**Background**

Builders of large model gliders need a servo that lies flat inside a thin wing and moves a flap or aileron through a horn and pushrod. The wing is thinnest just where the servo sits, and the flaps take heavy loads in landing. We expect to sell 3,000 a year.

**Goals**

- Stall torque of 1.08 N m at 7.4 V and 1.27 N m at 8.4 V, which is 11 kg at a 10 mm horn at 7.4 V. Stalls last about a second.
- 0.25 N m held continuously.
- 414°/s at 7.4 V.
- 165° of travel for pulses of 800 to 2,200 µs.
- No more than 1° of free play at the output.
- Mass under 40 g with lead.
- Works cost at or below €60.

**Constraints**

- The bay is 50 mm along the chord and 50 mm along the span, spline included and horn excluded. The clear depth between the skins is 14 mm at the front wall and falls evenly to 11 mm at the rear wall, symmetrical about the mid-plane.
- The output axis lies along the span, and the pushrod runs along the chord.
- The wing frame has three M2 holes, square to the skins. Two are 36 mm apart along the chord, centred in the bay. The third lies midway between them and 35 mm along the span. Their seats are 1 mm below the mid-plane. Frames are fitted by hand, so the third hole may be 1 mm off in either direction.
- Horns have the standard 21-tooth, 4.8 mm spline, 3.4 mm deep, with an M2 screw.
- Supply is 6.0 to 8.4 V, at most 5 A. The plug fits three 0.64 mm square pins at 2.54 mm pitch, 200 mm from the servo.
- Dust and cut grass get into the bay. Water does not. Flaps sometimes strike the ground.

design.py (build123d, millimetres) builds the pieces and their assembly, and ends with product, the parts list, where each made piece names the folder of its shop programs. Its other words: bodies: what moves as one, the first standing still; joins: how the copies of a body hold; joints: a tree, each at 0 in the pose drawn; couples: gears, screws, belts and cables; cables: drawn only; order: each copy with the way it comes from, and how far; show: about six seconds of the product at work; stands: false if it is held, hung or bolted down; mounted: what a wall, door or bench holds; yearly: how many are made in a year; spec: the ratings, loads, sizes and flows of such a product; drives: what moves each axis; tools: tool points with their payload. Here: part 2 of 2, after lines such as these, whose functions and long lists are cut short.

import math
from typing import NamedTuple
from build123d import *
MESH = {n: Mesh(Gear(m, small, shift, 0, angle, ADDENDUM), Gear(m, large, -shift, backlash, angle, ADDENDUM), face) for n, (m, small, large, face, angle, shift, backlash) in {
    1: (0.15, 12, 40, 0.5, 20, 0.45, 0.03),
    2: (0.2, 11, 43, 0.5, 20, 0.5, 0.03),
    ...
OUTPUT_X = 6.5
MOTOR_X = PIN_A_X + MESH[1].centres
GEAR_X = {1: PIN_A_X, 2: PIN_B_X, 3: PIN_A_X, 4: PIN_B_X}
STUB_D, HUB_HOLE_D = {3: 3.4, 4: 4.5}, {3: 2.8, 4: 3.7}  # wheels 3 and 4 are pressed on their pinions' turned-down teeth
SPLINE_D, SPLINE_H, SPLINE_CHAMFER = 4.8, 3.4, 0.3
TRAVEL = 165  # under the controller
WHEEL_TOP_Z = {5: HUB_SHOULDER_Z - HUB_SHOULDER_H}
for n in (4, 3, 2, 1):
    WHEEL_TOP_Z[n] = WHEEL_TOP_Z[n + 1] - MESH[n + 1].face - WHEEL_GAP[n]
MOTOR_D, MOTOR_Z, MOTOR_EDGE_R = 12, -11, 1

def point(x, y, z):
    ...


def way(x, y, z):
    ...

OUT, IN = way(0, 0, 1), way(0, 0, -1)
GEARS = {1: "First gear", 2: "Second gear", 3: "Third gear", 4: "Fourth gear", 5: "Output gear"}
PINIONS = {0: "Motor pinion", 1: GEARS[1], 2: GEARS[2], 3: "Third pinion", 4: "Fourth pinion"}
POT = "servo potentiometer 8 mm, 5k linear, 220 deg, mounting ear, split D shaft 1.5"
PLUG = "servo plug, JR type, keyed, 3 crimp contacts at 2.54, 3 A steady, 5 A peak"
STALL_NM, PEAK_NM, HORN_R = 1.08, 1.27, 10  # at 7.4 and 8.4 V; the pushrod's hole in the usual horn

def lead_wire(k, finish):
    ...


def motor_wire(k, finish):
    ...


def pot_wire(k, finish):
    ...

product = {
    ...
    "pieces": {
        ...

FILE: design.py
        "Potentiometer shaft": {"bought": POT, "material": "stainless steel, hard drawn", "finish": "steel", "grams": 0.06},
        "Plug shell": {"bought": PLUG, "material": "PA6", "finish": "black plastic", "grams": 0.2},
        "Plug contact": {"bought": PLUG, "material": "phosphor bronze", "finish": "gold", "grams": 0.05},
    },
    "bodies": {
        "case": ["Middle case-1"],
        "output": ["Output gear-1", "Upper bearing inner ring-1", "Lower bearing inner ring-1", "Potentiometer shaft-1"],
        **{f"gear {n}": sorted({f"{GEARS[n]}-1", f"{PINIONS[n]}-1"}) for n in GEAR_X},
        "rotor": ["Motor rotor-1", "Motor pinion-1"],
    },
    "joins": [
        *[[f"{PINIONS[n]}-1", f"{GEARS[n]}-1", "press"] for n in STUB_D],
        ["Gear pin A-1", "Top case-1", "press"],
        ["Gear pin B-1", "Top case-1", "press"],
        ["Lower bearing outer ring-1", "Middle case-1", "press"],
        ["Upper bearing outer ring-1", "Top case-1", "press"],
        ["Motor can-1", "Middle case-1", "glue"],
        ["Board-1", "Middle case-1", "glue"],
        ["Board pad-1", "Bottom case-1", "glue"],
        ["Insulator-1", "Bottom case-1", "glue"],
        ["Insulator-2", "Bottom case-1", "glue"],
    ],
    "joints": [
        # The range is the controller's; the lug meets its posts 7.5 degrees beyond each end.
        {"name": "output", "type": "hinge", "on": "case", "moves": "output", "at": point(OUTPUT_X, 0, 0), "axis": OUT, "range": [-TRAVEL / 2, TRAVEL / 2]},
        *[{"name": f"gear {n}", "type": "hinge", "on": "case", "moves": f"gear {n}", "at": point(x, 0, WHEEL_TOP_Z[n]), "axis": OUT} for n, x in GEAR_X.items()],
        {"name": "rotor", "type": "hinge", "on": "case", "moves": "rotor", "at": point(MOTOR_X, 0, MOTOR_Z), "axis": OUT},
    ],
    "couples": [
        {"follows": "gear 4", "drive": "output", "ratio": -MESH[5].ratio, "between": ["Fourth pinion-1", "Output gear-1"]},
        *[{"follows": f"gear {n - 1}", "drive": f"gear {n}", "ratio": -MESH[n].ratio, "between": [f"{PINIONS[n - 1]}-1", f"{GEARS[n]}-1"]} for n in (4, 3, 2)],
        {"follows": "rotor", "drive": "gear 1", "ratio": -MESH[1].ratio, "between": ["Motor pinion-1", "First gear-1"]},
    ],
    "drives": [{"joint": "output", "by": ["Motor can-1", "Motor rotor-1"], "rated": STALL_NM, "peak": PEAK_NM, "speed": 414, "brake": False}],
    # The stall load acts on a horn, which the user fits to the spline
    "tools": [{"on": "Output gear-1", "at": point(OUTPUT_X - HORN_R, 0, SPLINE_H), "payload_kg": 11}],
    # Rails: VBAT, 6.0 to 8.4 V from the receiver or a two-cell pack, 4.2 A at stall, by the plug and the red and brown wires (26 AWG) to J1;
    #        +3V3, 5 mA, from the regulator U2, for the controller U1 and the potentiometer.
    # Motor: bridge Q1 to Q4 (12 A above, 5 A below), by two 26 AWG wires from M1 to the brush tags.
    #        A high switch conducts only while the opposite input is low, so no state shorts VBAT; both inputs high brake the motor.
    #        U1 reads the motor's current across the shunt R7, sums the winding's heat from it, and falls back to 1.1 A after about 1.5 s of stall.
    # Potentiometer: +3V3, wiper and ground by three 32 AWG wires from RV1 to its lugs; the wiper goes to U1's 10-bit converter.
    # Command: 800 to 2200 us at 50 to 360 Hz, by the orange wire to U1's timer input.
    "cables": [
        # The lead's three wires are one bonded ribbon, cemented into the grommet
        *[lead_wire(k, finish) for k, finish in enumerate(("#35261f plastic", "#d01c22 plastic", "#f5772e plastic"))],
        *[motor_wire(k, finish) for k, finish in enumerate(("red plastic", "black plastic"))],
        *[pot_wire(k, finish) for k, finish in enumerate(("red plastic", "white plastic", "black plastic"))],
    ],
    # The top case lies on its face and all else is stacked on it. The motor follows the closed gearbox and is twisted until its pinion drops into mesh.
    # The wires are soldered before the board goes in, and the board is held square until its adhesive has set.
    "order": [
        {"put": ["Top case-1"]},
        {"put": ["Upper bearing outer ring-1", "Upper bearing inner ring-1"], "from": IN, "travel": 10},
        {"put": ["Gear pin A-1", "Gear pin B-1"], "from": IN, "travel": 10},
        *[{"group": f"gear {n}", "steps": [{"put": [f"{PINIONS[n]}-1"]}, {"put": [f"{GEARS[n]}-1"], "from": IN, "travel": 5}]} for n in STUB_D],
        *[{"put": [name], "from": IN, "travel": 16} for name in ("Output gear-1", "@gear 4", "@gear 3", "Second gear-1", "First gear-1")],
        {"group": "deck", "steps": [{"put": ["Middle case-1"]}, {"put": ["Lower bearing outer ring-1", "Lower bearing inner ring-1"], "from": OUT, "travel": 8}]},
        {"put": ["@deck"], "from": IN, "travel": 12},
        {"put": ["Motor can-1", "Motor cap-1", "Motor rotor-1", "Motor pinion-1"], "from": IN, "travel": 15},
        {"put": ["Potentiometer-1", "Potentiometer shaft-1"], "from": IN, "travel": 12},  # it centres on the output gear's socket
        {"put": ["Potentiometer screw-1"], "from": IN, "travel": 10},
        {"put": ["Board-1"], "from": IN, "travel": 20},
        {"put": ["Grommet-1"], "from": IN, "travel": 10},
        {"group": "base", "steps": [
            {"put": ["Bottom case-1"]},
            *[{"put": [f"Insulator-{k}"], "path": [way(0, -side, 0), way(0, 0, 20)]} for k, side in ((1, 1), (2, -1))],
            {"put": ["Board pad-1"], "from": OUT, "travel": 20},
        ]},
        {"put": ["@base"], "from": IN, "travel": 25},
        {"put": [f"Case screw-{k}" for k in (1, 2, 3, 4)], "from": OUT, "travel": 25},
        {"put": ["Plug shell-1", "Plug contact-1", "Plug contact-2", "Plug contact-3"], "from": [0, 0, 1], "travel": 10},
    ],
    "show": [
        {"move": {"output": 50}, "seconds": 1},
        {"move": {"output": -50}, "seconds": 1.3},
        {"move": {"output": TRAVEL / 2}, "seconds": 1.3},
        {"move": {"output": -TRAVEL / 2}, "seconds": 1.4},
        {"move": {"output": 0}, "seconds": 1},
    ],
    "stands": False,
    "mounted": ["Top case-1", "Bottom case-1"],
    "spec": {"grams": 30, "volts": 7.4, "loads": [{"joint": "output", "newton_metres": PEAK_NM}]},
}
